Small factories, and the integrators who equip them, need a floor-mounted six-axis industrial robot arm that loads machines and packs parts for two shifts a day. The maker sells it from a catalogue, with its own control cabinet, to buyers who compare price first and reach second. The cabinet runs on 220 V, has one servo drive for each axis, and stands beside the arm on a plug-in harness. The arm works among dust, oil mist and splashes. It is bolted down with four M16 anchors and carries standard grippers.

If control fails, the three large joints must still be brought to rest mechanically. If power fails, no joint may drop. Changing a battery must not lose the arm's zero.

The maker has a machine shop, sheet-metal work and an assembly hall. It buys castings, forgings, mouldings, extrusions, heat treatment, coatings, circuit boards and standard components from regional suppliers.

| Target or limit | Value |
|---|---|
| Payload | 10 kg, centre of gravity up to 100 mm ahead of the tool face and 100 mm off its axis |
| Reach from the first axis to the wrist centre | 1,538 mm |
| Travel, axes 1 to 6 | ±150°, 180°, 170°, ±160°, ±105°, ±300° |
| Speed, axes 1 to 6 | 100, 90, 110, 110, 150, 200°/s |
| Repeatability | ±0.1 mm |
| Tool face | ISO 9409-1-50-4-M6 |
| Foot | within 500 mm square |
| Mass without cabinet | 220 kg at most |
| Protection | IP54 |
| Volume | 400 a year |
| Factory cost without cabinet | €6,500 at most |

**Design reasoning**

## What 10 kg at full stretch asks of each joint

Two shifts a day mean that gravity must be held within rated torque, not peak. I take 28 kg for the lower arm, 18 for the elbow with its drives, 10 for the forearm and 3 for the wrist. These are estimates, to be weighed. With the load's offset, its lever is 0.90 m from axis 3 and 1.56 m from axis 2.

- Axis 2: 9.81 × (28×0.33 + 18×0.72 + 10×1.1 + 3×1.35 + 10×1.56) = 518 N m.
- Axis 3: 9.81 × (18×0.05 + 10×0.42 + 3×0.68 + 10×0.90) = 158 N m.
- Axes 4 and 5: the load lies √(200² + 100²) = 224 mm from the wrist centre, so 22 N m, and about 24 with the wrist's own weight.
- Axis 6: 98 N × 0.1 m = 10 N m.
- Axis 1 lifts nothing, but swings about 90 kg m², motor rotor included.

## Where the drives and cables go

The links are 200 mm forward, 665 mm up the lower arm, a 132 mm offset and 660 mm of forearm: 200 + 665 + √(132² + 660²) = 1,538 mm. The offset comes from the elbow. At motor 3's flange, 55 mm off the middle plane, the 79 mm radius barrel is still 57 mm high, and the motor's recess needs 75 mm more.

| Choice | Taken | Alternative | Why it loses |
|---|---|---|---|
| Elbow drive | at the elbow | at the shoulder, with a parallel link | it takes 10.5 kg off the elbow, only 69 N m of axis 2's 784, and adds a link and its bearings |
| Wrist motors | in the forearm's head, with belts | behind the elbow, with nested shafts | 2 kg moved back saves 10 N m on axis 3; nested shafts need more bearings and more bevel gears |
| Cables at axis 1 | rolling loop round the drive | through a hollow reducer | the motor must move off the axis, with another gear stage to pay for |
| Lower arm | ductile iron | cast aluminium | equal stiffness needs 2.4 times the metal, which weighs 0.9 as much: no real gain for a dearer casting |

The cost limit settles the last three rows. Elbow and forearm are aluminium all the same, because casting and threads set their walls, not stiffness. The forearm tube is 84 mm outside and 70 inside. Axis 3's peak gives 612 N m / 30.1 cm³ = 20 MPa.

## Six drives

| Axis | Reducer | Motor | Needed | Rated / peak, N m | Speed |
|---|---|---|---|---|---|
| 1 | cycloidal 80, 121:1 | 1.5 kW | acceleration | 690 / 1,960 | 110°/s |
| 2 | cycloidal 80, 121:1 | 2 kW | 518 | 784 / 1,960 | 100°/s |
| 3 | cycloidal 25, 126:1 | 1 kW | 158 | 245 / 612 | 127°/s |
| 4 | strain wave 17, 100:1 | 400 W | 24 | 31 / 70 | 125°/s |
| 5 | strain wave 20 flat, 100:1 | 200 W | 24 | 28 / 57 | 168°/s |
| 6 | strain wave 17 flat, 100:1 | 100 W | 10 | 16 / 37 | 240°/s |

Axis 1 reaches full speed in about 1.92 rad/s ÷ (690/90) = 0.25 s. Motor 1 comes nearest to its limit: 2,218 rpm at 110°/s, of 3,000 allowed. The cycloidal reducers' own main bearings carry the links. The strain-wave units weigh 0.5 to 0.75 kg, which suits the far end.

## A one-sided arm and a fork

The lower arm is a hollow box 55 mm thick and 136 to 122 mm wide, with walls of about 8 mm. It stands beside the turret and is cranked 37 mm inward toward the elbow, so the forearm stays in the middle plane. Open pockets at both hubs let screws and cables in.

Axis 4 turns a hollow shaft, carried by its unit's crossed rollers at the rear and an 80 × 110 × 16 bearing in front. The leads of motors 5 and 6 lie round it in two loose turns, then enter it by a window.

The fork is 72 mm wide inside and the wrist body 70. One cheek holds axis 5's unit, 70 mm across and 30 long; the other holds a ball bearing. Motor 6 drives a cross shaft on axis 5, and two equal mitre gears turn the drive forward. Tilting therefore also turns the flange, by 1/100 of the angle: 1.2° at 120°. The controller has to correct it.

## Stopping a runaway

Each large joint meets polyurethane 1° past its range. Estimated blows at full speed are 170 J on axis 1 with its rotor, 165 J on axis 2 and 60 J on axis 3. Axis 2's buffer gives about 13 mm and 33 kN at 118 mm radius. That is 3,900 N m about the shoulder, twice the reducer's peak torque, so the stop acts between arm and turret and not through the gears. Axis 1's buffer has only about 11 cm³ of polyurethane on each side, half as much as axis 2's; its force, and the bending of the 20 mm steel block in it, must be worked out before release. A buffer that has taken such a blow is changed.

## Getting the harness round ±165°

Motor and reducer fill axis 1's centre, so the drum is 440 mm across and leaves a ring round them. Two 22 mm sleeves lie on a tray, rise in a U of 87 mm radius and return under the turret. The U rolls half as far as the turret turns, so nothing is dragged.

A 28 mm conduit carries the leads of motors 3 to 6 along the lower arm to a junction box on the elbow. The arches over axes 2 and 3 have 540 and 440 mm of length and bend to 65 mm radius. That is only 2.3 conduit diameters, so the conduit is a wear part. It must be a grade rated for that radius in motion, or the arches must grow.

Two sockets of different size take power and encoder signals. Behind the panel a board holds two 3.6 V cells, each able to keep the turn counts while the other is changed through a small door.

## How 400 a year shapes the pieces

Sand casting suits this volume: patterns are cheap beside dies. It asks for 1.2° of draft and rounded inside corners, 5 mm where the form allows.

| Pieces | Material | Process |
|---|---|---|
| Base, turret, lower arm | ductile iron | sand cast, milled, painted |
| Elbow housing, forearm, side covers | aluminium A356 (T6 for the first two) | sand cast, milled, painted |
| Wrist body | aluminium 6061-T6 | milled from block |
| Rear cover, wrist nose, bearing cap, input cap | aluminium 6061-T6 | turned, drilled |
| Roll, tilt and mitre shafts, trunnion | steel C45 | turned, seats ground |
| Tool flange, gear sleeve | steel C45 | turned, drilled |
| Stop block | steel C45 | sawn, drilled |
| Connector panel, battery door, hatch, junction lid, clip and motor plates | mild steel S235 | laser-cut, tapped where needed |
| Harness tray | steel DC01 | laser-cut |
| Stop buffer | polyurethane | milled from plate |
| Gaskets | NBR | die-cut |
| Battery board | FR4 | etched, soldered |

On axes 1 to 3 a 52 mm passage is bored with the reducer's seat, and the motor's pilot is located on it. That keeps the two in line although they are cut from opposite sides.

Motors with brakes and encoders, reducers, belts, pulleys, mitre gears, bearings, seals, buffers, connectors, fittings, labels and screws are bought.

## Assembly and service

1. Fit stop, drain, tray and harness to the base.
2. Lower the turret, with drive 1 in it, onto the pedestal and screw it from below.
3. Add drive 2 and the lower arm.
4. Build the elbow with drives 3 and 4 on the bench and bolt it to the arm.
5. Build the wrist in the fork: body, side drives, then axis 6 from the front. Add motors and belts, and close the covers.
6. Lead the wrist cables through the roll shaft, bolt on the forearm, plug up and close the boxes.

The wrist pulleys have one flange, so belts slide on from the open side. Motors 1 to 3 come out backwards with their input gears. The brake leaves with the motor, so without motor 2 or 3 the arm would fall. So a 50 mm label beside each of these two motors, and the service manual, still to be written, call for the arm to be held in a hoist's sling, in whatever pose it stopped, before the motor's screws are loosened. The labels are glued to the turret and the elbow housing, and stay there when a motor is changed. Motors 4 to 6 hold the load in the same way but have no label yet; the manual must have the tool taken off or propped first. Slack leads let the connector panel come 150 mm forward.

## Check against the brief

| Target | Verdict |
|---|---|
| 10 kg with its offset, two shifts | gravity is within rated torque with the estimated masses; axis 5 is tightest, 24 of 28 N m; life over two shifts isn't shown, and needs a duty cycle with its accelerations; the tilting loads on the reducers' bearings, with the blow of axis 2's stop, are to be confirmed |
| Reach | met, 1,538 mm |
| Travel | met: ±165°, 200°, 190°, ±180°, ±120°, ±360°; cable life to be tested |
| Speed | met: 110, 100, 127, 125, 168, 240°/s |
| Repeatability | to be tested |
| Tool face | met: four M6 on a 50 mm circle, 31.5 mm recess, 6 mm pin hole; the elbow has pads for a gripper's valves, but its air and signal lines aren't in the model yet |
| Foot, anchors | met: foot 446 mm square, four M16; above it, the sockets reach 265 mm from the axis |
| Mass | met: 175 kg budgeted; about 183 kg estimated without cables, which leaves them 37 of the 220 kg |
| IP54 | to be tested |
| Mechanical stops | fitted on axes 1 to 3; axis 1's to be worked out, all to be tested |
| Hold without power | a brake in every motor, which on axes 5 and 6 holds through a belt; motor 2's must hold 518/121 = 4.3 N m; to be tested |
| Battery change | a second cell is there to keep the counts; to be tested |
| 220 V cabinet | the motors suit 220 V drives; the cabinet itself is not designed here |
| 400 a year | the processes suit it; the hours in machine shop and hall are still to be set against capacity |
| €6,500 | not costed; iron castings, the on-axis motor and belts serve it; a priced parts list is needed before release |

Known weak spots: axes 4 to 6 have only the controller's limits. An overrun of axis 4 can tear the wrist leads, so its limit must be proved with the cabinet. The side covers are located by their screws alone. The reducers' lengths and hole patterns follow no one catalogue and must be matched to the supplier's before patterns are made.

design.py (build123d, millimetres) builds the pieces and their assembly, and ends with product, the parts list, where each made piece names the folder of its shop programs. Its other words: bodies: what moves as one, the first standing still; joins: how the copies of a body hold; joints: a tree, each at 0 in the pose drawn; couples: gears, screws, belts and cables; cables: drawn only; order: each copy with the way it comes from, and how far; show: about six seconds of the product at work; stands: false if it is held, hung or bolted down; mounted: what a wall, door or bench holds; carries: the load of its use; yearly: how many are made in a year; spec: the ratings, loads, sizes and flows of such a product; drives: what moves each axis; tools: tool points with their payload. Part 1 of 5:

FILE: design.py
"""Six-axis industrial robot arm: 10 kg payload, 1538 mm reach, floor mounted."""

import functools
import math
from typing import NamedTuple

from build123d import *


# ---------------------------------------------------------------- axes and pose
SHOULDER_OFFSET = 200
SHOULDER_HEIGHT = 405
ARM_LENGTH = 665
ELBOW_OFFSET = 132
FOREARM_LENGTH = 660
WRIST_LENGTH = 100
ARM_LEAN = 28.5  # back from upright
FOREARM_DIP = 11  # below level

FIT = 0.04  # play of a pilot in its H7 seat, taken off the pilot
LEAD = 0.5  # lead-in chamfer
EDGE_BREAK = 0.4  # on the castings' cut edges that a hand meets
DRAFT = 1.2
BLEND = 5  # inside corners of the castings
# Each ball bearing has C3 clearance, and only one tight ring
BEARING_GRIP, JOURNAL_PLAY = 0.02, 0.02  # axis 5's: an N7 bore in aluminium, and a ground g6 journal that slides
JOURNAL_GRIP, BORE_PLAY = 0.005, 0.01  # the others: a ground k5 journal, and an H6 bore in which the outer ring slides
FLOAT = 0.5  # beside a floating bearing's sliding ring
GASKET, GASKET_GAP = 1, 0.85  # as cut, and as squeezed
PIPE = 13.16  # ISO 7 R1/4
PITCH = {  # from M12 on, the threads of plugs, glands and connectors
    2: 0.4, 3: 0.5, 4: 0.7, 5: 0.8, 6: 1, 8: 1.25, 10: 1.5, 12: 1.5, PIPE: 1.337, 16: 1.5, 23: 1, 25: 1.5, 32: 1.5,
}
CLEARANCE = {2: 2.4, 3: 3.4, 4: 4.5, 5: 5.5, 6: 6.6, 8: 9, 10: 11, 16: 18}
HEAD = {2: 3.8, 3: 5.5, 4: 7, 5: 8.5, 6: 10, 8: 13, 10: 16}  # ISO 4762
COUNTERBORE = {2: 4.4, 3: 6.5, 4: 8, 5: 10, 6: 11, 8: 15, 10: 20, 16: 34}
COUNTERSINK = 11.2  # ISO 10642 M5
BIG_DOWEL, SMALL_DOWEL = (8, 20), (4, 10)  # diamond pins, pressed half way into each reducer's output
STEPPED_DOWEL = (4, 12, 5)  # head, length and shank of a small-head diamond pin: the mating face shuts the shank in its blind hole
DIAMOND_TIGHT, DIAMOND_PLAY = 0.02, 0.02  # a diamond pin's p6 shank and f7 head
DIAMOND_LAND, DIAMOND_WAIST = 0.2, 0.75  # its lands and its width across them, in diameters
TRUNK_D, CONDUIT_D, WRIST_CABLE = 28, 22, 8  # the main conduit, those of the large motors, and the small motors' leads
CLIP_WALL, CLIP_WIDTH, CLIP_TAB, CLIP_REACH = 2.5, 15, 2, 9  # DIN 3016 P-clips; CLIP_REACH: from the bundle's edge to the screw


def sin(a):
    return math.sin(math.radians(a))


def cos(a):
    return math.cos(math.radians(a))


def polar(r, a):
    return r * cos(a), r * sin(a)


def leaning(r, length):
    """A radius after this length of draft."""
    return r - abs(length) * math.tan(math.radians(DRAFT))


def ring(circle, count, first=0):
    return [polar(circle / 2, first + 360 * k / count) for k in range(count)]


def corners(a, b):
    return [(a, b), (-a, b), (-a, -b), (a, -b)]


def facing(way, origin):
    """The plane through origin that looks along way."""
    normal = Vector(*[(way[1] == axis) * int(way[0] + "1") for axis in "XYZ"])
    return Plane(origin, x_dir=(0, 1, 0) if way[1] == "X" else (1, 0, 0), z_dir=normal)


def back(plane, z=0):
    """The plane z along this one's normal, looking the other way."""
    return Plane(plane.offset(z).origin, x_dir=plane.x_dir, z_dir=-plane.z_dir)


class Holes(NamedTuple):
    """Like holes in one face. kind: tap (blind), tap through, clear (for a screw of that size), drill or ream."""

    face: Plane
    points: list
    kind: str
    size: float
    depth: float
    sunk: float = 0  # depth of the counterbore

    @property
    def drill(self):
        if self.kind.startswith("tap"):
            return round(20 * (self.size - PITCH[self.size])) / 20
        return CLEARANCE[self.size] if self.kind == "clear" else self.size

    @property
    def drilled(self):
        return self.depth + 3 * PITCH[self.size] if self.kind == "tap" else self.depth


class Seat(NamedTuple):
    """A stepped bore under the origin of its face: (diameter, depth to its floor) for each step."""

    face: Plane
    steps: list
    lead: float = LEAD


class Notch(NamedTuple):
    """Half of an axis's zero mark: a round-ended slot that runs into a face from its rim, r from the face's origin.

    The two halves lie in line with the lower arm upright, the forearm level and the wrist straight
    """

    face: Plane
    r: float
    angle: float
    length: float
    depth: float
    width: float = 6


def radial(axis, r, angle, z):
    """The plane that touches a cylinder about the axis, looking outward."""
    at = axis.from_local_coords((*polar(r, angle), z))
    return Plane(at, x_dir=axis.z_dir, z_dir=at - axis.offset(z).origin)


def grease_port(axis, r, angle, z, wall):
    """Through a round cast wall of radius r, from just outside it."""
    return Holes(radial(axis, r + 1, angle, z), [(0, 0)], "tap through", 12, wall + 3)


def dowel_hole(screws, dowel, side=1):
    """The reamed hole that clocks a ring of screws; it lies on their circle."""
    return screws._replace(points=[(side * round(math.hypot(*screws.points[0]), 1), 0)], kind="ream", size=dowel[0], sunk=0)


def shank_seat(hole):
    """The blind hole for a stepped dowel's shank."""
    return hole._replace(size=STEPPED_DOWEL[2], depth=STEPPED_DOWEL[1] / 2 + 1)


def spot_face(holes, d, depth):
    """A flat, d across, cut down by depth to the face of these holes."""
    return Holes(holes.face.offset(depth), holes.points, "drill", d, depth)


# ---------------------------------------------------------------- end stops
TURN_RANGE = 165
ARM_BACK, ARM_FORWARD = 70, 130  # from upright
ELBOW_UP, ELBOW_DOWN = 112, 78  # from square to the arm; 12 mm of stroke end at 86 down, and the wrist would meet the turret at 88
OVERRUN = 1
STRIKER, ARM_STRIKER = (44, 22), (30, 24)  # the studs that are cast on the lower arm, for axes 3 and 2: along the radius, and thick
BUFFER, ARM_BUFFER, BUFFER_STUD = (25, 20), (30, 30), (8, 10)  # diameter and height; thread and length
LUG_FACE, ARM_LUG_FACE = STRIKER[1] / 2 + BUFFER[1], ARM_STRIKER[1] / 2 + ARM_BUFFER[1]  # from a striker's middle, as it touches


def buffer_tap(axis, r, angle, way, z, lug_face, lean=0):
    """In the lug whose buffer meets a striker that comes round to angle, turning this way."""
    face = Plane(axis.location * Rot(0, 0, angle) * Pos(r, way * lug_face, z) * Rot(way * (90 - lean), 0, 0))
    return Holes(face, [(0, 0)], "tap", BUFFER_STUD[0], BUFFER_STUD[1] + 2)


# ---------------------------------------------------------------- bought drive units
class Servo(NamedTuple):
    """AC servo motor with brake and encoder; its flange face is z = 0 and its shaft points to +z."""

    side: float
    diagonal: float
    flange: float
    stator: float
    brake: float
    cap_d: float
    cap: float
    pilot: float
    circle: float
    screw: int
    shaft: float
    shaft_length: float
    inlet: float = 0  # how far its socket lies off centre

    @property
    def points(self):
        return ring(self.circle, 4, 45)


MOTOR_1 = Servo(130, 172, 14, 122, 60, 108, 46, 110, 145, 8, 22, 55, 24)  # 1.5 kW, 7.2 N m
MOTOR_2 = Servo(150, 196, 22, 100, 63, 108, 46, 130, 165, 10, 22, 55, 12)  # 2 kW, 9.5 N m
MOTOR_3 = Servo(120, 147, 14, 84, 68, 108, 54, 95, 130, 8, 19, 45, 20)  # 1 kW, 3.2 N m
MOTOR_4 = Servo(60, 80, 7, 60, 28, 0, 22, 50, 70, 5, 14, 30)  # 400 W, 1.27 N m
MOTOR_5 = Servo(60, 80, 7, 50, 28, 0, 22, 50, 70, 5, 14, 26)  # 200 W, 0.64 N m
MOTOR_6 = Servo(40, 54, 5, 52, 28, 0, 20, 30, 46, 4, 8, 26)  # 100 W, 0.32 N m
PILOT_HEIGHT, SHAFT_SHOULDER = 3, 4
FLAT = 0.5  # depth of the flat on the small shafts
MOTOR_SOCKET, MOTOR_PLUG = (23, 14), (28, 34)  # keyed round connectors: thread or diameter, and height
MOTOR_4_PLUGS, MOTOR_4_PLUG_WIDTH = [(-9, 16), (12, 20)], 24  # for encoder and for power: middle, from the brake's rear face, and length
FLAT_PLUG, FLAT_PLUG_POINTS = (24, 20, 10), [(0, 7.5), (0, -7.5)]  # the wrist motors' low plugs
FLAT_SOCKETS = {  # on motor 5's rear face and on motor 6's upper side; x is the way that the lead leaves
    5: Plane((0, -17, -MOTOR_5.stator - MOTOR_5.brake - MOTOR_5.cap), x_dir=(0, 1, 0), z_dir=(0, 0, -1)),
    6: Plane((0, -MOTOR_6.side / 2, -30), x_dir=(0, 0, -1), z_dir=(0, -1, 0)),
}
FLAT_PLUG_HOLES = Holes(Plane.XY.offset(FLAT_PLUG[2]), FLAT_PLUG_POINTS, "clear", 2, FLAT_PLUG[2], 2)
FLAT_PLUG_TAPS = {n: Holes(face, FLAT_PLUG_POINTS, "tap", 2, 5) for n, face in FLAT_SOCKETS.items()}


class Cycloidal(NamedTuple):
    """Two-stage cycloidal reducer with its main bearings; z runs from the motor's flange to the output face."""

    ratio: int
    flange_d: float
    pilot: float
    carrier_d: float
    spigot_z: float
    seat_z: float
    flange_z: float
    nose_z: float
    output_z: float
    case_points: list
    case_screw: int
    output_points: list
    output_screw: int
    face_ring: float  # bore of the O-ring inside the output's screws

    @property
    def pilot_ring(self):
        return self.pilot - 2 * O_RING_CORD


# The reducers have the ratings and main diameters of their frame sizes; lengths and hole patterns follow no one catalogue
BIG = Cycloidal(121, 189, 160, 140, 114, 140, 160, 180, 188, ring(175, 16, 11.25), 8, ring(106, 12, 15), 10, 80)  # axes 1 and 2
SMALL = Cycloidal(126, 133, 113, 94, 63, 85, 100, 115, 123, ring(123, 16, 11.25), 5, ring(66, 8, 22.5), 8, 40)  # axis 3
GEAR_HUB = 40  # the input gear's seal track
SEAL_D, SEAL_WIDTH, SEAL_Z = 62, 8, 8  # lip seal 40 x 62 x 8
MOTOR_WALL, PASSAGE_D = 26, 52  # the passage for the input gear is the datum bore of both seats
# Pilots over 100 mm, and the long lower arm's, are beyond the boring head: they are circled in two light passes and a spring pass
CARRIER_SEAT = 5
O_RING_CORD, O_RING_GROOVE, PILOT_RING_Z = 2.5, (3.3, 2), 7  # the groove's width and depth, and its place on the case's pilot


class StrainWave(NamedTuple):
    """Strain-wave unit with its crossed-roller bearing; z runs from its mounting face toward its output."""

    ratio: int
    spline: float  # the flexspline's diameter
    flange_d: float
    flange: float
    body_d: float
    body: tuple
    output_d: float
    output_z: float
    case_points: list
    case_screw: int
    output_points: list
    output_screw: int


WAVE_4 = StrainWave(100, 43.2, 80, 8, 64, (-4, 32), 48, 36, ring(72, 8, 22.5), 4, ring(32, 6, 30), 5)  # size 17, long cup
WAVE_5 = StrainWave(100, 50.8, 70, 23, 70, (0, 23), 54, 30, ring(63, 12, 15), 3, ring(34, 6, 30), 5)  # size 20, flat: 70 x 30
WAVE_6 = StrainWave(100, 43.2, 63, 22, 48, (-4, 22), 50, 30, ring(56.5, 8, 22.5), 3, ring(42, 8, 22.5), 4)  # size 17, flat
OUTPUT_LENGTH = 12  # of a unit's output, in its crossed-roller bearing

# ---------------------------------------------------------------- base
FOOT_SIDE, FOOT_CORNER, FOOT_THICK = 446, 42, 18
ANCHOR_SQUARE = 364
DRUM_R, DRUM_HEIGHT = 220, 225
DRUM_WALL, DRUM_FLOOR = 8, 11
BOX_X, BOX_WIDTH, BOX_Z, BOX_HEIGHT, BOX_CORNER = 236, 280, 106, 152, 18
BOX_WINDOW, WINDOW_CHAMFER = (220, 108), 1  # the chamfer is cast, for hands and leads pass here
PANEL_SIZE, PANEL_THICK = (256, 138), 4
RIM_SEAL_R, RIM_SEAL_WIDTH, RIM_SEAL_THICK = 212, 5, 2.5  # between drum and turret
PEDESTAL_R, PEDESTAL_WEB, PEDESTAL_RIBS = 80, 16, 6
RIB_WIDTH, RIB_TOP, RIB_FLAT_R = 12, 58, 120  # they fall from the pedestal to the tray's level
AXIS_1 = facing("-Z", (0, 0, 250))  # motor 1's flange
PEDESTAL_TOP = AXIS_1.origin.Z - BIG.output_z + CARRIER_SEAT
PEDESTAL_UNDER = PEDESTAL_TOP - CARRIER_SEAT - PEDESTAL_WEB
BOX_FACE = facing("+X", (BOX_X, 0, BOX_Z))
SOCKETS_X, SOCKETS_Y = 34, 33
PANEL_POINTS = [*corners(119, 61), *[(x, y) for x in (-50, SOCKETS_X) for y in (61, -61)]]  # clear of the sockets' levers
FOOT_TOP, FOOT_POINTS, SPOT_DEPTH = Plane.XY.offset(FOOT_THICK), (150, 206), 2
ANCHOR_HOLES = Holes(FOOT_TOP, corners(ANCHOR_SQUARE / 2, ANCHOR_SQUARE / 2), "clear", 16, FOOT_THICK, SPOT_DEPTH)
FOOT_DOWELS = Holes(FOOT_TOP, corners(*FOOT_POINTS[::-1])[1:3], "ream", 12, FOOT_THICK)
LIFTING_TAPS = Holes(FOOT_TOP.offset(-SPOT_DEPTH), corners(*FOOT_POINTS), "tap through", 10, FOOT_THICK - SPOT_DEPTH)  # for DIN 580 eye bolts
PEDESTAL_SEAT = Seat(Plane.XY.offset(PEDESTAL_TOP), [(BIG.carrier_d, CARRIER_SEAT)], 2 * LEAD)
PEDESTAL_HOLES = Holes(back(Plane.XY, PEDESTAL_UNDER), BIG.output_points, "clear", BIG.output_screw, PEDESTAL_WEB)
PEDESTAL_DOWEL = dowel_hole(PEDESTAL_HOLES, BIG_DOWEL)
PANEL_TAPS = Holes(BOX_FACE, PANEL_POINTS, "tap", 5, 11)

# Axis 1's stop: a square block stands in a slot of the boss over the connector box, and the turret's lug meets the buffer on it
LUG_R, LUG_WIDTH, LUG_TOP = 250, 56, 243
STOP_BOSS, STOP_BOSS_UNDER = [(196, 62), (222, 56, 20), (LUG_R, 36, 8)], (187, 196)  # half its outline; its underside at the box and at its tip
STOP_X, STOP_SIDE, STOP_SUNK, STOP_PLAY = 236, 20, 20, 0.1
STOP_HEIGHT = STOP_SUNK + LUG_TOP - DRUM_HEIGHT
STOP_BUFFER_WIDTH, STOP_BUFFER_GRIP = 30, 0.2
STOP_TAPS = Holes(facing("+Z", (STOP_X, 0, DRUM_HEIGHT - STOP_SUNK)), [(0, 0)], "tap", 6, 10)
STOP_HOLES = Holes(Plane.XY.offset(STOP_HEIGHT), [(0, 0)], "clear", 6, STOP_HEIGHT, 6.4)
BASE_MARK = Notch(Plane.XY.offset(DRUM_HEIGHT), 244, 11, 24, 3)

# Axis 1's old grease leaves under the carrier, through a passage in the pedestal and a pipe through the drum
DRAIN_ANGLE, DRAIN_Z, DRAIN_BORE = 60, PEDESTAL_UNDER + PEDESTAL_WEB / 2, 7
DRAIN_PIPE, DRAIN_THREAD, DRAIN_BUSH = (13.5, 160), 9, 20
DRAIN_TAP = Holes(radial(Plane.XY, PEDESTAL_R + 1, DRAIN_ANGLE, DRAIN_Z), [(0, 0)], "tap", PIPE, DRAIN_THREAD + 3)
DRAIN_EXIT = Holes(radial(Plane.XY, DRUM_R - 0.5, DRAIN_ANGLE, DRAIN_Z), [(0, 0)], "drill", DRAIN_BUSH, DRUM_WALL + 2)
DRAIN_PASSAGE = DRAIN_TAP._replace(kind="drill", size=DRAIN_BORE, depth=PEDESTAL_R - 2)
DRAIN_SUMP = Holes(PEDESTAL_SEAT.face.offset(-CARRIER_SEAT), [(0, 0)], "drill", 12, 12)

# What gathers on the floor seeps out under the connector box and under the neck, through flush sintered plugs that keep spray out
WEEP_HOLES = [Holes(radial(Plane.XY, FOOT_SIDE / 2, angle, DRUM_FLOOR + 2.2), [(0, 0)], "drill", 4, 19) for angle in (0, 180)]
WEEP_PLUG = (5, 5)  # thread and length
WEEP_TAPS = [hole._replace(kind="tap", size=WEEP_PLUG[0], depth=WEEP_PLUG[1] + 3) for hole in WEEP_HOLES]

# Axis 1's harness runs in two braided sleeves, side by side: along a tray on the ribs, up an upright U and back under the turret's disc.
# The U rolls half as far as the turret turns, so nothing is dragged. The tray's screws stand inside its track
TRAY_TOP, TRAY_THICK, TRAY_RADII, TRAY_SPAN = 29.5, 1.5, (124, 205), (-278, -42)
LOOP_D = 22  # each sleeve, over a 20 mm bundle of four cables
LOOP_RADII, LOOP_ANGLE = (154, 184), -153  # of the sleeve for motors 1 and 2, and of that for motors 3 to 6; where the U begins
LOOP_CLIPS, LOOP_PAD = {"base": (-62, -50), "turret": (-66, -54)}, 6  # each sleeve's clips, and the pads for them under the disc
LOOP_SCREW_RADII = [r - LOOP_D / 2 - CLIP_REACH for r in LOOP_RADII]
RIB_ANGLES = [360 * (k + 0.5) / PEDESTAL_RIBS for k in range(PEDESTAL_RIBS)]
POST_D, EARTH_POST, EARTH_POST_TOP = 18, polar(174, RIB_ANGLES[0]), 42
TRAY_POINTS = [*map(polar, LOOP_SCREW_RADII, LOOP_CLIPS["base"]), *[polar(LOOP_SCREW_RADII[0], a) for a in RIB_ANGLES[1:4]]]
TRAY_TAPS = Holes(Plane.XY.offset(TRAY_TOP - TRAY_THICK), TRAY_POINTS, "tap", 6, 13)
TRAY_HOLES = Holes(Plane.XY.offset(TRAY_THICK), TRAY_POINTS, "clear", 6, TRAY_THICK)
MOTOR_BUNDLE = 22  # the four cables of motors 1 and 2

# The earth core has its own screw under the hatch, and the site's earth strap one on the foot
LOCK_WASHER, LUG_THICK, WASHER_THICK = 0.7, 1, 1.6
EARTH_TAPS = [
    Holes(Plane.XY.offset(EARTH_POST_TOP), [EARTH_POST], "tap", 6, 10),
    Holes(LIFTING_TAPS.face, [(-118, 205)], "tap", 6, 10),
]
FOOT_SPOTS = [spot_face(LIFTING_TAPS, 26, SPOT_DEPTH), spot_face(EARTH_TAPS[1], 16, SPOT_DEPTH)]

# Connector panel with the battery board, its door, and two heavy-duty sockets (DIN EN 175301-801): size 24B for power and 10B for signals
POWER_SPAN, SIGNAL_SPAN, SOCKET_ROWS, SOCKET_WIDTH, LEVER_WIDTH = 130, 83, 32, 43, 57  # spans: between the screws
SOCKETS = [(POWER_SPAN, (SOCKETS_X, -SOCKETS_Y)), (SIGNAL_SPAN, (SOCKETS_X, SOCKETS_Y))]
SOCKET_CUTOUT = (18, 35)  # how much shorter than the span, and how wide
BOARD_AT, BOARD_SIZE, BOARD_POINTS, STANDOFF = (-70, 0), (70, 90, 1.6), corners(30, 40), 21
BOARD_PLUG, CELLS_X, CELL_RIVET = (24, 0), (-24, -5), (5.995, 23.24)  # CELL_RIVET: from the middle of a Keystone 2460 AA holder
DOOR_AT, DOOR_SIZE, DOOR_WINDOW = (BOARD_AT[0] + sum(CELLS_X) / 2, 0), (68, 106, 6), (48, 68, 6)  # the cells face this window
PANEL_TOP = Plane.XY.offset(PANEL_THICK)
PANEL_HOLES = Holes(PANEL_TOP, PANEL_POINTS, "clear", 5, PANEL_THICK)
SOCKET_POINTS = [(x + u, y + v) for span, (x, y) in SOCKETS for u, v in corners(span / 2, SOCKET_ROWS / 2)]
SOCKET_TAPS = Holes(PANEL_TOP, SOCKET_POINTS, "tap through", 4, PANEL_THICK)
DOOR_HOLES = Holes(PANEL_TOP, corners(20, 47), "clear", 4, PANEL_THICK)
DOOR_TAPS = Holes(PANEL_TOP, [(DOOR_AT[0] + u, v) for u, v in DOOR_HOLES.points], "tap through", 4, PANEL_THICK)
STANDOFF_HOLES = Holes(PANEL_TOP, [(BOARD_AT[0] + u, BOARD_AT[1] + v) for u, v in BOARD_POINTS], "ream", 4.2, PANEL_THICK)
BOARD_HOLES = Holes(Plane.XY.offset(BOARD_SIZE[2]), BOARD_POINTS, "drill", 3.2, BOARD_SIZE[2])
CELL_HOLES = BOARD_HOLES._replace(size=2.64, points=[(x + side * CELL_RIVET[0], side * CELL_RIVET[1]) for x in CELLS_X for side in (1, -1)])

# ---------------------------------------------------------------- turret
DISC_R, DISC_UNDER, DISC_TOP = 218, 227, 237
CUP_R, CUP_WALL, CUP_TOP, CUP_SLOPE, CUP_RIM_Z = 120, 9, 440, 43, 368  # CUP_RIM_Z: the slanted rim above axis 1
HUB_R, HUB_ROOM_R, HUB_UNDER = 101, 86, AXIS_1.origin.Z - BIG.flange_z  # HUB_R: at its lower end
BARREL_R, BARREL_NEAR, BARREL_FAR = 100, -46, 105
BARREL_ROOM_R = 90
MOTOR_PAD, MOTOR_PAD_CORNER = 154, 24
NECK_NEAR, NECK_FAR, NECK_WALL = -45, 80, 9
NECK = [(-256, 330), (-176, 258, 25), (-176, DISC_UNDER + 2), (-80, DISC_UNDER + 2), (-80, 400), (-200, 400)]
NECK_ROOM = [(-205, 296, 1), (-167, 262, 20), (-167, DISC_UNDER - 10), (-123, DISC_UNDER - 10), (-123, 332, 4), (-163, 305, 60)]
HATCH_X, HATCH_RADII, HATCH_THICK = 90, (124, 213), 4
HATCH_WINDOW = (112, 140, 195)  # front edge, inner and outer radius
AXIS_2 = facing("+Y", (-SHOULDER_OFFSET, -55, SHOULDER_HEIGHT))  # motor 2's flange

# Two strikers on the arm meet the buffers of two lugs on the barrel
STOP_R, STOP_ANGLES, STOP_Y = 118, (8, -33), 98  # STOP_ANGLES: from the arm's middle line, toward the rear
STOP_LUG, STOP_LUG_Y = (62, 32), (72, 113)
CUP_NOTCH, CUP_NOTCH_Y = (-110, 20, 358), 76  # from x, to x and floor: the striker and the arm pass the cup here at full stroke
ARM_STOPS = [(ARM_BACK - 90 + STOP_ANGLES[0] + OVERRUN, 1), (270 - ARM_FORWARD + STOP_ANGLES[1] - OVERRUN, -1)]  # below the rearward level; way
ARM_BUFFER_TAPS = [buffer_tap(AXIS_2, STOP_R, angle, way, STOP_Y - AXIS_2.origin.Y, ARM_LUG_FACE) for angle, way in ARM_STOPS]
DISC_MARK = Notch(Plane.XY.offset(DISC_TOP), DISC_R, BASE_MARK.angle, 3, DISC_TOP - DISC_UNDER)
BARREL_MARK = Notch(AXIS_2.offset(BARREL_FAR - AXIS_2.origin.Y), BARREL_R, 180, 9, 3)
HATCH_POINTS = [  # on its outer edge, its inner edge and its ends
    *[polar(204, 19.5 * k) for k in range(-3, 4)], *[polar(132, 23 * k) for k in (-1.5, -0.5, 0.5, 1.5)], (101, 112), (101, -112),
]
HATCH_TAPS = Holes(Plane.XY.offset(DISC_TOP), HATCH_POINTS, "tap through", 5, DISC_TOP - DISC_UNDER)
HATCH_HOLES = Holes(Plane.XY.offset(HATCH_THICK), HATCH_POINTS, "clear", 5, HATCH_THICK)
TRUNK_GLAND = Holes(Plane.XY.offset(DISC_TOP), [(30, 165)], "tap through", 32, DISC_TOP - DISC_UNDER)
NECK_GLANDS = Holes(facing("-Y", (0, NECK_NEAR, 0)), [(-141, 303), (-143, 259)], "tap through", 32, NECK_WALL)  # a motor's plug passes

# The lead that earths the arm has a screw for its lug at each end, and one for a clip that takes the bending
EARTH_BUNDLE = 4
TURRET_EARTH = Holes(Plane.XY.offset(DISC_TOP), [(-62, 180), (-30, 191)], "tap through", 6, DISC_TOP - DISC_UNDER)


def hub_radius(z):
    return 2 * HUB_R - leaning(HUB_R, z - HUB_UNDER)


# The loop's moving end is clipped under the disc. The cables of motors 1 and 2 go on round the hub to the neck, in clips that hang
# under their screws: angle and the screw's height
LOOP_POINTS = [polar(r, -angle) for r, angle in zip(LOOP_SCREW_RADII, LOOP_CLIPS["turret"])]
LOOP_TAPS = Holes(back(Plane.XY, DISC_UNDER - LOOP_PAD), LOOP_POINTS, "tap", 6, 7.5)
HUB_CLIPS = [(-5, 206), (55, 206), (115, 206)]
HUB_TAPS = [Holes(Plane(radial(Plane.XY, hub_radius(z), angle, z).location * Rot(0, -DRAFT, 180)), [(0, 0)], "tap", 6, 7.5) for angle, z in HUB_CLIPS]

# Axis 1 is greased from the motor's well; axis 2 is greased at the arm and vented at the barrel
WELL_PORTS = Holes(back(AXIS_1), [(0, 76), (0, -76)], "tap through", 12, MOTOR_WALL)
TURRET_PORTS = [WELL_PORTS, grease_port(AXIS_2, BARREL_R, -50, 75, BARREL_R - BARREL_ROOM_R)]
WELL_DRAIN = Holes(radial(Plane.XY, CUP_R + 2, 90, AXIS_1.origin.Z - 1.5), [(0, 0)], "drill", 6, 2 * CUP_WALL)


def motor_seat(axis, motor):
    """Pilot recess, seal bore and shaft passage in the wall that a large motor stands on."""
    return Seat(back(axis), [(motor.pilot, PILOT_HEIGHT + 2), (SEAL_D, SEAL_Z + SEAL_WIDTH), (PASSAGE_D, MOTOR_WALL)])


def motor_taps(axis, motor):
    return Holes(back(axis), motor.points, "tap", motor.screw, {8: 18, 10: 16}[motor.screw])


def case_seat(axis, unit):
    """Recess for a cycloidal reducer's flange, and the bore for its pilot, with a lead-in for the O-ring."""
    steps = [(unit.flange_d + 1, unit.flange_z - unit.seat_z), (unit.pilot, unit.flange_z - unit.spigot_z)]
    return Seat(axis.offset(unit.flange_z), steps, 2 * LEAD)


def case_taps(axis, unit):
    return Holes(axis.offset(unit.seat_z), unit.case_points, "tap", unit.case_screw, {5: 17, 8: 18}[unit.case_screw])


MOTOR_1_SEAT, MOTOR_1_TAPS = motor_seat(AXIS_1, MOTOR_1), motor_taps(AXIS_1, MOTOR_1)
MOTOR_2_SEAT, MOTOR_2_TAPS = motor_seat(AXIS_2, MOTOR_2), motor_taps(AXIS_2, MOTOR_2)
CASE_1_SEAT, CASE_1_TAPS = case_seat(AXIS_1, BIG), case_taps(AXIS_1, BIG)
CASE_2_SEAT, CASE_2_TAPS = case_seat(AXIS_2, BIG), case_taps(AXIS_2, BIG)

# ---------------------------------------------------------------- lower arm: x from axis 2 to axis 3, z along these axes
ARM = Plane((-SHOULDER_OFFSET, 0, SHOULDER_HEIGHT), x_dir=(sin(ARM_LEAN), 0, cos(ARM_LEAN)), z_dir=(0, 1, 0))
ARM_HUB_R, ARM_END_R, ARM_EDGE = 98, 74, 3
ARM_WAIST = [(135, 68), (ARM_LENGTH - 110, 61)]  # x and half width where the flanks turn into the hubs
ARM_NEAR, ARM_THICK, ARM_PARTING = 115, 55, 124
ARM_CRANK, ARM_CRANK_FROM, ARM_CRANK_TO = 37, 330, 570
ARM_WALL, ARM_WEB, ARM_LIP = 8, 16, (14, 24)  # ARM_LIP: thickness and width of the far wall round each pocket
ARM_POCKETS = [(0, 86, 186), (ARM_LENGTH, 60, ARM_LENGTH - 150)]  # hub, radius, and x where the pocket ends
POCKET_TIP, POCKET_STEPS = 40, (4, 12)  # the radius of their ends, and how far above the hubs' floors they begin
SHOULDER_FACE = AXIS_2.origin.Y + BIG.output_z
ELBOW_MOTOR_Y = 55
ELBOW_FACE = SMALL.output_z - ELBOW_MOTOR_Y
ELBOW_BOSS_R, ELBOW_BOSS_Z = 70, 55
SHOULDER_SEAT = Seat(back(Plane.XY, ARM_NEAR), [(BIG.pilot + 4, SHOULDER_FACE - CARRIER_SEAT - ARM_NEAR), (BIG.carrier_d, SHOULDER_FACE - ARM_NEAR)])
ELBOW_SEAT = Seat(
    facing("-Z", (ARM_LENGTH, 0, ELBOW_BOSS_Z)),
    [(SMALL.pilot + 4, ELBOW_FACE - CARRIER_SEAT - ELBOW_BOSS_Z), (SMALL.carrier_d, ELBOW_FACE - ELBOW_BOSS_Z)],
)
SHOULDER_HOLES = Holes(Plane.XY.offset(SHOULDER_FACE + ARM_WEB), BIG.output_points, "clear", BIG.output_screw, ARM_WEB)
ELBOW_HOLES = Holes(facing("+Z", (ARM_LENGTH, 0, ELBOW_FACE + ARM_WEB)), SMALL.output_points, "clear", SMALL.output_screw, ARM_WEB)
SHOULDER_PLUG = Holes(SHOULDER_HOLES.face, [(0, 0)], "tap through", 16, ARM_WEB)
ELBOW_PLUG = Holes(ELBOW_HOLES.face, [(0, 0)], "tap through", 16, ARM_WEB)
SHOULDER_DOWEL, ELBOW_DOWEL = dowel_hole(SHOULDER_HOLES, BIG_DOWEL), dowel_hole(ELBOW_HOLES, BIG_DOWEL)
ELBOW_STOP_R, ELBOW_STOP_ANGLE, ELBOW_STOP_Y = 95, 20, 63.5  # axis 3's striker, forward of the arm's middle line
STRIKERS = [  # hub, radius, angle, section, z of its tip and of its root
    *[(0, STOP_R, angle, ARM_STRIKER, STOP_Y - ARM_BUFFER[0] / 2, ARM_PARTING - 1) for angle in STOP_ANGLES],
    (ARM_LENGTH, ELBOW_STOP_R + (BUFFER[0] - STRIKER[0]) / 2, 180 + ELBOW_STOP_ANGLE, STRIKER, ELBOW_BOSS_Z, ARM_NEAR - ARM_CRANK + 4),
]
ARM_MARKS = [Notch(SHOULDER_SEAT.face, ARM_HUB_R, 90, 12, 4), Notch(ELBOW_SEAT.face, ELBOW_BOSS_R, -90, 9, 3)]

# A clip in each pocket holds the trunk clear of the pocket's lip, and keeps each joint's slack at that joint
TRUNK_CLIPS, TRUNK_BOSS = [(162, 128), (540, 95)], (20, 48)  # TRUNK_CLIPS: x, and the top of the boss
TRUNK_TAPS = [Holes(facing("+Z", (x, -TRUNK_D / 2 - CLIP_REACH, z)), [(0, 0)], "tap", 6, 7.5) for x, z in TRUNK_CLIPS]
ARM_EARTH = Holes(Plane.XY.offset(140), [(142, 33), (110, 44)], "tap", 6, 10)  # on posts

# ---------------------------------------------------------------- elbow: x forward along axis 4, y toward the motors' side
ELBOW_CENTRE = ARM.from_local_coords((ARM_LENGTH, 0, 0))
FORE_UP = Vector(-sin(FOREARM_DIP), 0, cos(FOREARM_DIP))
FORE = Plane(ELBOW_CENTRE + FORE_UP * ELBOW_OFFSET, x_dir=(-cos(FOREARM_DIP), 0, -sin(FOREARM_DIP)), z_dir=FORE_UP)
ALONG = facing("+X", (0, 0, 0))
AXIS_3 = facing("-Y", (0, ELBOW_MOTOR_Y, -ELBOW_OFFSET))  # motor 3's flange
ELBOW_R, ELBOW_REAR, ELBOW_FRONT = 79, -26, 150
ELBOW_SKIN = [  # radius, x
    (52.5, ELBOW_REAR), (53, ELBOW_REAR + 2), (67, ELBOW_REAR + 3, 8), (71, 2, 5), (ELBOW_R, 7, 6), (ELBOW_R, 140, 7),
    (69, 141), (68.5, ELBOW_FRONT),
]
ELBOW_ROOM_R, ELBOW_ROOM = 71, (-8, 114)
KNUCKLE_R, KNUCKLE_NEAR, KNUCKLE_FAR = 80, 70, -45
KNUCKLE_RECESS = 150
KNUCKLE_ROOM_R = 72
WEB_HALF, WEB = 41, [(134, -40), (134, -74, 6), (92, -104, 50), (72, -168), (26, -168), (26, -40)]
WEB_FLANK = [(WEB_HALF, -170), (WEB_HALF, -72, 40), (58, -52), (WEB_HALF, -35)]
WEB_ROOM = [(112, -40), (112, -78, 6), (84, -98, 4), (50, -62), (50, -40)]
PADS_X, PAD_SIZE, PAD_TOP = (19, 128), (20, 60), 85
MOTOR_3_SEAT = Seat(
    back(AXIS_3, ELBOW_MOTOR_Y - KNUCKLE_NEAR),
    [(KNUCKLE_RECESS, KNUCKLE_NEAR - ELBOW_MOTOR_Y)] + [(d, z + KNUCKLE_NEAR - ELBOW_MOTOR_Y) for d, z in motor_seat(AXIS_3, MOTOR_3).steps],
)
MOTOR_3_TAPS = motor_taps(AXIS_3, MOTOR_3)
CASE_3_SEAT, CASE_3_TAPS = case_seat(AXIS_3, SMALL), case_taps(AXIS_3, SMALL)
CASE_3_DOWEL = shank_seat(dowel_hole(CASE_3_TAPS, STEPPED_DOWEL))  # the pilot centres axis 3's case, and this pin clocks it
KNUCKLE_PORT = grease_port(AXIS_3, KNUCKLE_R, 180, 41, KNUCKLE_R - KNUCKLE_ROOM_R)  # axis 3 is greased at the arm and vented here
ROLL_BEARING, ROLL_BEARING_X = (80, 110, 16), 123.5  # 6916
ROLL_SEAL = (85, 110, 10)
COVER_D, COVER_THICK, COVER_SPIGOT, COVER_POINTS = 104, 6, 82, ring(94, 6)
ELBOW_FRONT_SEAT = Seat(
    ALONG.offset(ELBOW_FRONT),
    [(ROLL_BEARING[1] + BORE_PLAY, ELBOW_FRONT - ROLL_BEARING_X + FLOAT), (103, ELBOW_FRONT - ELBOW_ROOM[1])],
)
ELBOW_REAR_SEAT = Seat(back(ALONG, ELBOW_REAR), [(COVER_SPIGOT, ELBOW_ROOM[0] - ELBOW_REAR)])
COVER_TAPS = Holes(ELBOW_REAR_SEAT.face, COVER_POINTS, "tap", 4, 12)
PAD_TAPS = Holes(Plane.XY.offset(PAD_TOP), [(x, y) for x in PADS_X for y in (-21, 21)], "tap", 5, 7)
KNUCKLE_MARK = Notch(CASE_3_SEAT.face, KNUCKLE_R, 180, 10, 3)
FRONT_MARK = Notch(ELBOW_FRONT_SEAT.face, ELBOW_SKIN[-1][0], 90, 10, 2, 4)

# The two lugs of axis 3, on the knuckle's far side: outline along and off the striker's radius, their height, and the radius that they leave free
ELBOW_LUG, ELBOW_LUG_Y, ELBOW_LUG_ROOM = [(40, LUG_FACE), (110, LUG_FACE, 2), (110, 52, 6), (40, 72)], 76, 79
ELBOW_GUSSET = [(76, 6), (106, LUG_FACE + 1), (68, LUG_FACE + 1)]  # ties the rear lug to the knuckle, as the web does the front one
ELBOW_STOPS = [(ELBOW_STOP_ANGLE - 90 + way * (limit + OVERRUN), way) for limit, way in ((ELBOW_DOWN, 1), (ELBOW_UP, -1))]  # above the forward level
ELBOW_BUFFER_TAPS = [buffer_tap(AXIS_3, ELBOW_STOP_R, angle, way, ELBOW_MOTOR_Y + ELBOW_STOP_Y, LUG_FACE, DRAFT) for angle, way in ELBOW_STOPS]

# Junction box on the far side, with a plain lid. The trunk enters by its rear wall, and its four leads end in slim plugs
JUNCTION_X, JUNCTION_SIZE, JUNCTION_WALL, JUNCTION_DEPTH = 70, (124, 88, 19), 11, 48
JUNCTION_RIM = facing("-Y", (JUNCTION_X, -128, 0))
JUNCTION_FLOOR, JUNCTION_OPENING = JUNCTION_RIM.offset(-JUNCTION_DEPTH), (76, 56, 6)
LID_THICK, LID_POINTS = 4, [*corners(52.5, 34.5), (0, 38.5), (0, -38.5)]
LID_TAPS = Holes(JUNCTION_RIM, LID_POINTS, "tap", 4, 11)
LID_HOLES = Holes(Plane.XY.offset(LID_THICK), LID_POINTS, "clear", 4, LID_THICK)
OUTLET_Y, TOP_OUTLET = -106, (92, -102)
JUNCTION_OUTLETS = [  # forward to motor 3's conduit, rearward to the trunk, and upward to motor 4's lead
    Holes(face, [(0, 0)], "tap through", size, JUNCTION_WALL + 1)
    for face, size in (
        (facing("+X", (JUNCTION_X + JUNCTION_SIZE[0] / 2 - 1, OUTLET_Y, 0)), 25),
        (facing("-X", (JUNCTION_X - JUNCTION_SIZE[0] / 2 + 1, OUTLET_Y, 0)), 32),
        (facing("+Z", (*TOP_OUTLET, JUNCTION_SIZE[1] / 2 - 1)), 25),
    )
]
OUTLET_SPOTS = [spot_face(outlet, outlet.size + 9, 2.5) for outlet in JUNCTION_OUTLETS]

# A plate over half of the floor's opening carries the tie round the plugs and, on a spacer, the clip at the fixed end of the wrist's coil
LEAD_PLUG, LEAD_PLUG_X, LEAD_SOCKET_LENGTH = (16, 12, 16), 40, 20  # LEAD_PLUG_X: where plug and socket meet
CLIP_PLATE, CLIP_PLATE_AT, CLIP_PLATE_THICK, CLIP_PLATE_POINTS = (94, 28, 5), (0, 15), 4, corners(42, 22)[:2]
CLIP_PLATE_TAPS = Holes(JUNCTION_FLOOR, CLIP_PLATE_POINTS, "tap", 4, 9.5)
CLIP_PLATE_HOLES = Holes(Plane.XY.offset(CLIP_PLATE_THICK), CLIP_PLATE_POINTS, "clear", 4, CLIP_PLATE_THICK)
COIL_CLIP_TAP, CLIP_SPACER = Holes(CLIP_PLATE_HOLES.face, [(8, 18)], "tap through", 6, CLIP_PLATE_THICK), (12, 14)
TIE_HOLE, TIE_BAND = Holes(CLIP_PLATE_HOLES.face, [(-16, 9)], "drill", 5, CLIP_PLATE_THICK), (4.6, 1.2)

# Rear cover, from motor 4's flange at z = 0
AXIS_4 = ALONG.offset(ELBOW_REAR - COVER_THICK)
COVER_LENGTH = 18
COVER_OUTSIDE = [0, (COVER_D, COVER_THICK), (COVER_SPIGOT - FIT, COVER_LENGTH)]
COVER_INSIDE = [0, (MOTOR_4.pilot, COVER_LENGTH + WAVE_4.body[0] - 1), (WAVE_4.body_d, COVER_LENGTH)]
COVER_HOLES = Holes(back(Plane.XY), COVER_POINTS, "clear", 4, COVER_THICK)
MOTOR_4_TAPS = Holes(back(Plane.XY), MOTOR_4.points, "tap", 5, 9)
WAVE_4_TAPS = Holes(Plane.XY.offset(COVER_LENGTH), WAVE_4.case_points, "tap", 4, 10)
WAVE_4_X = AXIS_4.origin.X + COVER_LENGTH

# Roll shaft, z along axis 4 as the elbow's x
ROOT_X, ROOT_D, ROOT_THICK, ROOT_SPIGOT, ROOT_POINTS = 162, 115, 9, 76, ring(102, 12, 15)
SPIGOT_R = ROOT_SPIGOT / 2 - 0.06
ROLL_SEAT_X = WAVE_4_X + WAVE_4.output_z
ROLL_WEB, ROLL_BORE, ROLL_D = 9, 56, 66
ROLL_OUTSIDE = [
    ROLL_SEAT_X - 3, (ROLL_D, ROLL_BEARING_X - 2), (ROLL_BEARING[0] + 2 * JOURNAL_GRIP, ROLL_BEARING_X + ROLL_BEARING[2]),
    (ROLL_SEAL[0], ELBOW_FRONT + 2), (ROOT_D, ROOT_X),
]
ROLL_INSIDE = [ROLL_SEAT_X - 3, (WAVE_4.output_d, ROLL_SEAT_X), (20, ROLL_SEAT_X + ROLL_WEB, 0), (ROLL_BORE, ROOT_X - 5), (ROOT_SPIGOT, ROOT_X)]
ROLL_WINDOW_X, ROLL_WINDOW, EDGE_GUARD = 65, (44, 36, 12), (2, 4)  # the rubber guard's thickness and lip
ROLL_WINDOW_FACE = facing("+Y", (0, 0, ROLL_WINDOW_X))
ROLL_CLIP_Z, ROLL_FLAT = 39, (1, 40)  # the flat under the clip: depth and length
GROMMET_X, GROMMET_LENGTH, GROMMET_HOLES = 142, 12, 6
ROLL_HOLES = Holes(back(Plane.XY, ROLL_SEAT_X), WAVE_4.output_points, "clear", 5, ROLL_WEB)
ROLL_TAPS = Holes(Plane.XY.offset(ROOT_X), ROOT_POINTS, "tap through", 5, ROOT_X - ELBOW_FRONT - 2)
ROLL_DOWELS = [dowel_hole(ROLL_HOLES, SMALL_DOWEL), shank_seat(dowel_hole(ROLL_TAPS, STEPPED_DOWEL, -1))]
ROLL_CLIP_TAP = Holes(radial(Plane.XY, ROLL_D / 2 - ROLL_FLAT[0], 180, ROLL_CLIP_Z), [(0, 0)], "tap through", 6, (ROLL_D - ROLL_BORE) / 2 - ROLL_FLAT[0] + 0.3)
ROLL_MARK = Notch(ROLL_TAPS.face, ROOT_D / 2, 90, 2, ROLL_TAPS.depth, 4)

# ---------------------------------------------------------------- forearm, in the elbow's frame
TUBE_R, TUBE_WALL, COLLAR_R = 42, 6, 45
FLARE_FROM, FLARE_TO, FLARE_HALF = 390, 485, 54
HEAD_R, HEAD_REAR, HEAD_CORNER, HEAD_HALF = 56, 450, 38, 58
HEAD_CROWN = 0.5  # what the draft adds at the parting
FORK_HALF, FORK_ROOT, FORK_CORNER = 36, 579, 12
RIM, CHEEK_Y = 11, 46  # the side pockets' rim and floor
CHEEK_POINTS, CAP_D = ring(78, 8), 86  # each cheek's bore has a cap
MOTOR_WINDOW = (465, 573, 63)  # from, to, height
SIDE_LIP, SIDE_HEIGHT, SIDE_BEVEL, SIDE_WALL = 4, 22, 36, 4
SIDE_SCREW_R = HEAD_R - RIM / 2
SIDE_POINTS = (
    [polar(SIDE_SCREW_R, a) for a in (-62, 0, 62)]
    + [(-88, s * SIDE_SCREW_R) for s in (1, -1)]
    + [
        (HEAD_REAR + HEAD_CORNER - FOREARM_LENGTH - (HEAD_CORNER - RIM / 2) * cos(45), s * (HEAD_R - HEAD_CORNER + (HEAD_CORNER - RIM / 2) * sin(45)))
        for s in (1, -1)
    ]
)
NEAR, FAR = facing("+Y", (FOREARM_LENGTH, 0, 0)), facing("-Y", (FOREARM_LENGTH, 0, 0))  # on axis 5, from the wrist centre
ROOT_HOLES = Holes(back(ALONG, ROOT_X), ROOT_POINTS, "clear", 5, ROOT_THICK)
ROOT_DOWEL = dowel_hole(ROOT_HOLES, STEPPED_DOWEL, -1)
CHEEK_MARK = Notch(facing("+Z", (FOREARM_LENGTH, CHEEK_Y, HEAD_R)), CHEEK_Y - FORK_HALF, -90, 9, 2, 4)
LEAD_NOTCH, LEAD_NOTCH_FACE = (30, 22, 5), facing("+Y", (492, CHEEK_Y, MOTOR_WINDOW[2] / 2))  # motor 5's lead passes over the motor here
SIDE_HOLES = Holes(Plane.XY.offset(SIDE_HEIGHT), SIDE_POINTS, "clear", 4, SIDE_HEIGHT, SIDE_HEIGHT - SIDE_LIP)

# HTD 5M belt drives, 9 wide, 1 : 1
BELT_PITCH, BELT_WIDTH, BELT_BACK, BELT_LINE = 5, 9, 1.7, 0.57
BELT_5_LENGTH, BELT_6_LENGTH = 425, 320
PULLEY_TEETH, GROOVE_WIDTH, GROOVE_DEPTH, TOOTH_TIP = 20, 3.2, 2.1, 0.45
PULLEY_D = round(PULLEY_TEETH * BELT_PITCH / math.pi - 2 * BELT_LINE, 2)
PULLEY_Y, PULLEY_HUB, PULLEY_FLANGE_D, PULLEY_FLANGE, PULLEY_FACE = 55, (24, 7), 34.5, 1.5, 10
PULLEY_TEETH_Z = PULLEY_HUB[1] + PULLEY_FLANGE
PULLEY_RING_Z = PULLEY_TEETH_Z + PULLEY_FACE
TILT_PULLEY_Z, END_WASHER = PULLEY_HUB[1] + 8, (12, 1, 4.3)  # the tilt pulley has no hub: a D bore up to here, and an end screw
MOTOR_HUB_Z = SHAFT_SHOULDER + CHEEK_Y - PULLEY_Y  # a motor's pulley reaches back to the shaft's shoulder
HUB_SCREW_Z = PULLEY_HUB[1] / 2
SET_SCREW_ANGLES = (0, 90)  # one on the shaft's flat, one on its round
SPAN_5, SPAN_6 = ((length - PULLEY_TEETH * BELT_PITCH) / 2 for length in (BELT_5_LENGTH, BELT_6_LENGTH))
PLATE_THICK, PLATE_HEIGHT, PLATE_SLOT = 5, 86, 3

PLATE_5 = (62, 20, corners(11, 37), MOTOR_5)  # width, corner radius, slots, motor
PLATE_6 = (42, 3, corners(11, 37), MOTOR_6)
CHEEK_TAPS = [Holes(side.offset(CHEEK_Y), CHEEK_POINTS, "tap through", 4, CHEEK_Y - FORK_HALF) for side in (NEAR, FAR)]
CHEEK_SEATS = [Seat(side.offset(CHEEK_Y), [(WAVE_5.body_d, CHEEK_Y - FORK_HALF)]) for side in (NEAR, FAR)]
SIDE_TAPS = [Holes(side.offset(HEAD_HALF), SIDE_POINTS, "tap", 4, 9) for side in (NEAR, FAR)]
PLATE_TAPS = [
    Holes(side.offset(CHEEK_Y), [(x - span, y) for x, y in points], "tap through", 4, CHEEK_Y - FORK_HALF)
    for side, span, points in ((NEAR, SPAN_6, PLATE_6[2]), (FAR, SPAN_5, PLATE_5[2]))
]

# ---------------------------------------------------------------- wrist: the elbow's frame, moved to the wrist centre
WRIST = Plane(FORE.from_local_coords((FOREARM_LENGTH, 0, 0)), x_dir=FORE.x_dir, z_dir=FORE.z_dir)
ACROSS = facing("+Y", (0, 0, 0))
FLANGE_D, FLANGE_THICK, FLANGE_RECESS, FLANGE_CIRCLE = 63, 12, (31.5, 6), 50  # ISO 9409-1-50-4-M6
WRIST_R, WRIST_HALF, WRIST_EDGE = 45, 35, 10
WRIST_FRONT = WRIST_LENGTH - FLANGE_THICK - WAVE_6.output_z
NOSE_D, NOSE_PLATE, NOSE_LENGTH, NOSE_LIP, NOSE_POINTS = 69, 8, 29, 3, corners(19.5, 34)
NOSE_OUTSIDE = [0, (2 * WRIST_R - 1, NOSE_PLATE), (NOSE_D, NOSE_LENGTH)]
NOSE_INSIDE = [0, (WAVE_6.flange_d, NOSE_LENGTH - NOSE_LIP), (WAVE_6.output_d + 1, NOSE_LENGTH)]
FLANGE_SPIGOT = (24, 3)

# Two like mitre shafts, each on two 6900 bearings; z from the wrist centre
MITRE_MODULE, MITRE_TEETH, MITRE_FACE, MITRE_BORE, MITRE_HUB = 1.25, 20, 6, 8, 20
SHAFT_BEARING, SHAFT_BEARINGS_Z = (10, 22, 6), (24, 47)
SHAFT_END = SHAFT_BEARINGS_Z[1] + SHAFT_BEARING[2]
SHAFT_OUTSIDE = [
    10, (MITRE_BORE - FIT / 2, SHAFT_BEARINGS_Z[0] + 0.5), (SHAFT_BEARING[0] + JOURNAL_GRIP, SHAFT_END), (13, PULLEY_Y),
    (MITRE_BORE - FIT / 2, 72),
]
SHAFT_FLATS = [(10, 23), (56, 72)]
MITRE_SCREW_Z, MITRE_SHIM = 19.5, (14, 0.2)  # the DIN 988 shim behind each gear is chosen to set the mesh
SHAFT_SEAL, SHAFT_SEAL_Z = (10, 19, 7), 31
SHAFT_TAP = Holes(Plane.XY.offset(SHAFT_OUTSIDE[-1][1]), [(0, 0)], "tap", 3, 8)
SLEEVE_BORE = SHAFT_BEARING[1] + BORE_PLAY
SLEEVE_INSIDE = [SHAFT_BEARINGS_Z[0], (SLEEVE_BORE, SHAFT_BEARINGS_Z[0] + SHAFT_BEARING[2]), (SHAFT_SEAL[1], SHAFT_BEARINGS_Z[1]), (SLEEVE_BORE, SHAFT_END)]
SLEEVE_D, SLEEVE_FLANGE_Z, SLEEVE_POINTS = 30, 46, ring(38, 4, 45)
SLEEVE_OUTSIDE = [SHAFT_BEARINGS_Z[0], (SLEEVE_D - FIT, SLEEVE_FLANGE_Z), (WAVE_6.body_d - 1, SHAFT_END)]
SLEEVE_HOLES = Holes(Plane.XY.offset(SHAFT_END), SLEEVE_POINTS, "clear", 3, SHAFT_END - SLEEVE_FLANGE_Z, 3.3)
TILT_BEARING, TILT_BEARING_Z = (35, 47, 7), 46  # 6807
TRUNNION_SPIGOT, TRUNNION_D, TRUNNION_TOP, TRUNNION_POINTS = 44, 62, 43, ring(52, 4, 45)
TRUNNION_OUTSIDE = [
    SHAFT_BEARINGS_Z[0], (TRUNNION_SPIGOT - FIT, WRIST_HALF), (TRUNNION_D, TRUNNION_TOP), (38, TILT_BEARING_Z - FLOAT),
    (TILT_BEARING[0] - JOURNAL_PLAY, SHAFT_END),
]
TRUNNION_HOLES = Holes(Plane.XY.offset(TRUNNION_TOP), TRUNNION_POINTS, "clear", 4, TRUNNION_TOP - WRIST_HALF, 4.5)
CAP_TOP = 55
CAP_OUTSIDE = [TRUNNION_TOP + 0.5, (WAVE_5.body_d - FIT, CHEEK_Y), (CAP_D, CAP_TOP)]
CAP_INSIDE = [TRUNNION_TOP + 0.5, (TILT_BEARING[1] - BEARING_GRIP, TILT_BEARING_Z + TILT_BEARING[2]), (43, CAP_TOP)]
CAP_HOLES = Holes(Plane.XY.offset(CAP_TOP), CHEEK_POINTS, "clear", 4, CAP_TOP - CHEEK_Y)
WRIST_WALL_Y, TILT_FACE_Y = 18, 25

# The tilt unit lies in the far cheek's bore, screwed to a cap. Its wave generator sits on a shaft that runs in two 6800 bearings,
# one in that cap and one in the unit's output; z from the wrist centre
TILT_UNIT_Y, INPUT_BEARING, GENERATOR_BORE, END_PLAY = TILT_FACE_Y + WAVE_5.output_z, (10, 19, 5), 12, 0.2
INPUT_BEARINGS_Z = (TILT_FACE_Y + OUTPUT_LENGTH - 1 - INPUT_BEARING[2], TILT_UNIT_Y)
INPUT_CAP_TOP, INPUT_CAP_BOSS = TILT_UNIT_Y + 4, (28, PULLEY_Y + PULLEY_HUB[1] - 0.5)
INPUT_CAP_OUTSIDE = [CHEEK_Y, (CAP_D, INPUT_CAP_TOP), INPUT_CAP_BOSS]
INPUT_CAP_INSIDE = [
    CHEEK_Y, (WAVE_5.body_d, TILT_UNIT_Y), (INPUT_BEARING[1] + BORE_PLAY, TILT_UNIT_Y + INPUT_BEARING[2] + END_PLAY), (17, INPUT_CAP_BOSS[1]),
]
INPUT_CAP_HOLES = [
    Holes(Plane.XY.offset(INPUT_CAP_TOP), CHEEK_POINTS, "clear", 4, INPUT_CAP_TOP - CHEEK_Y),
    Holes(Plane.XY.offset(INPUT_CAP_TOP), WAVE_5.case_points, "clear", WAVE_5.case_screw, INPUT_CAP_TOP - TILT_UNIT_Y),
]
TILT_CASE_TAPS = Holes(back(Plane.XY), WAVE_5.case_points, "tap", WAVE_5.case_screw, 8)
TILT_SHAFT_OUTSIDE = [
    INPUT_BEARINGS_Z[0], (INPUT_BEARING[0] + JOURNAL_GRIP, INPUT_BEARINGS_Z[0] + INPUT_BEARING[2]), (12.5, 40), (15, TILT_UNIT_Y - 12),
    (GENERATOR_BORE + 2 * JOURNAL_GRIP, TILT_UNIT_Y), (INPUT_BEARING[0] + JOURNAL_GRIP, PULLEY_Y + PULLEY_HUB[1]),
    (MITRE_BORE - FIT / 2, PULLEY_Y + TILT_PULLEY_Z - 0.3),
]
TILT_SHAFT_FLATS = [(GENERATOR_BORE, TILT_UNIT_Y - 10, TILT_UNIT_Y), (MITRE_BORE, PULLEY_Y + PULLEY_HUB[1] + 0.5, TILT_SHAFT_OUTSIDE[-1][1])]
TILT_SHAFT_TAP = Holes(Plane.XY.offset(TILT_SHAFT_OUTSIDE[-1][1]), [(0, 0)], "tap", 4, 10)

WRIST_SEATS = [
    Seat(ACROSS.offset(WRIST_HALF), [(TRUNNION_SPIGOT, WRIST_HALF + WRIST_WALL_Y)]),
    Seat(back(ACROSS, -WRIST_HALF), [(WAVE_5.body_d + 2, WRIST_HALF - TILT_UNIT_Y + WAVE_5.body[1] + 1), (WAVE_5.output_d, WRIST_HALF - TILT_FACE_Y)]),
    Seat(ALONG.offset(WRIST_FRONT), [(WAVE_6.body_d, WRIST_FRONT - SLEEVE_FLANGE_Z), (SLEEVE_D, WRIST_FRONT - 12)]),
]
TRUNNION_TAPS = Holes(ACROSS.offset(WRIST_HALF), TRUNNION_POINTS, "tap", 4, 10)
TILT_HOLES = Holes(back(ACROSS, -TILT_FACE_Y), WAVE_5.output_points, "clear", 5, TILT_FACE_Y - WRIST_WALL_Y)
TILT_DOWEL = dowel_hole(TILT_HOLES, SMALL_DOWEL)
SLEEVE_TAPS = Holes(ALONG.offset(SLEEVE_FLANGE_Z), SLEEVE_POINTS, "tap", 3, 8)
WRIST_PORTS = [grease_port(ACROSS, WRIST_R, angle, 0, WRIST_R - TRUNNION_SPIGOT / 2) for angle in (120, 240)]  # the mitre gears' fill and drain
WRIST_MARK = Notch(ACROSS.offset(WRIST_HALF), WRIST_R, -90, 2, 2 * WRIST_EDGE - 1, 4)
NOSE_MARK = Notch(Plane.XY.offset(NOSE_LENGTH), NOSE_D / 2, 90, 5, 1.5, 4)
WAVE_6_TAPS = Holes(ALONG.offset(WRIST_FRONT), WAVE_6.case_points, "tap", 3, 10)
NOSE_TAPS = Holes(ALONG.offset(WRIST_FRONT), NOSE_POINTS, "tap", 4, 9)
NOSE_HOLES = Holes(Plane.XY.offset(NOSE_PLATE), NOSE_POINTS, "clear", 4, NOSE_PLATE)
FLANGE_OUTSIDE = [-FLANGE_SPIGOT[1], (FLANGE_SPIGOT[0] - FIT, 0), (FLANGE_D, FLANGE_THICK)]
FLANGE_INSIDE = [-FLANGE_SPIGOT[1], (16, FLANGE_THICK - FLANGE_RECESS[1]), (FLANGE_RECESS[0], FLANGE_THICK)]
FLANGE_FACE = Plane.XY.offset(FLANGE_THICK)
FLANGE_HOLES = Holes(FLANGE_FACE, WAVE_6.output_points, "clear", 4, FLANGE_THICK, 5)
TOOL_TAPS = Holes(FLANGE_FACE, ring(FLANGE_CIRCLE, 4, 45), "tap through", 6, FLANGE_THICK)
TOOL_DOWEL = Holes(FLANGE_FACE, [(0, FLANGE_CIRCLE / 2)], "ream", 6, FLANGE_THICK)
FLANGE_DOWEL = dowel_hole(FLANGE_HOLES, SMALL_DOWEL)
FLANGE_MARK = Notch(back(Plane.XY), FLANGE_D / 2, -NOSE_MARK.angle, 1.5, 4, 4)

UP = (Align.CENTER, Align.CENTER, Align.MIN)
DOWN = (Align.CENTER, Align.CENTER, Align.MAX)
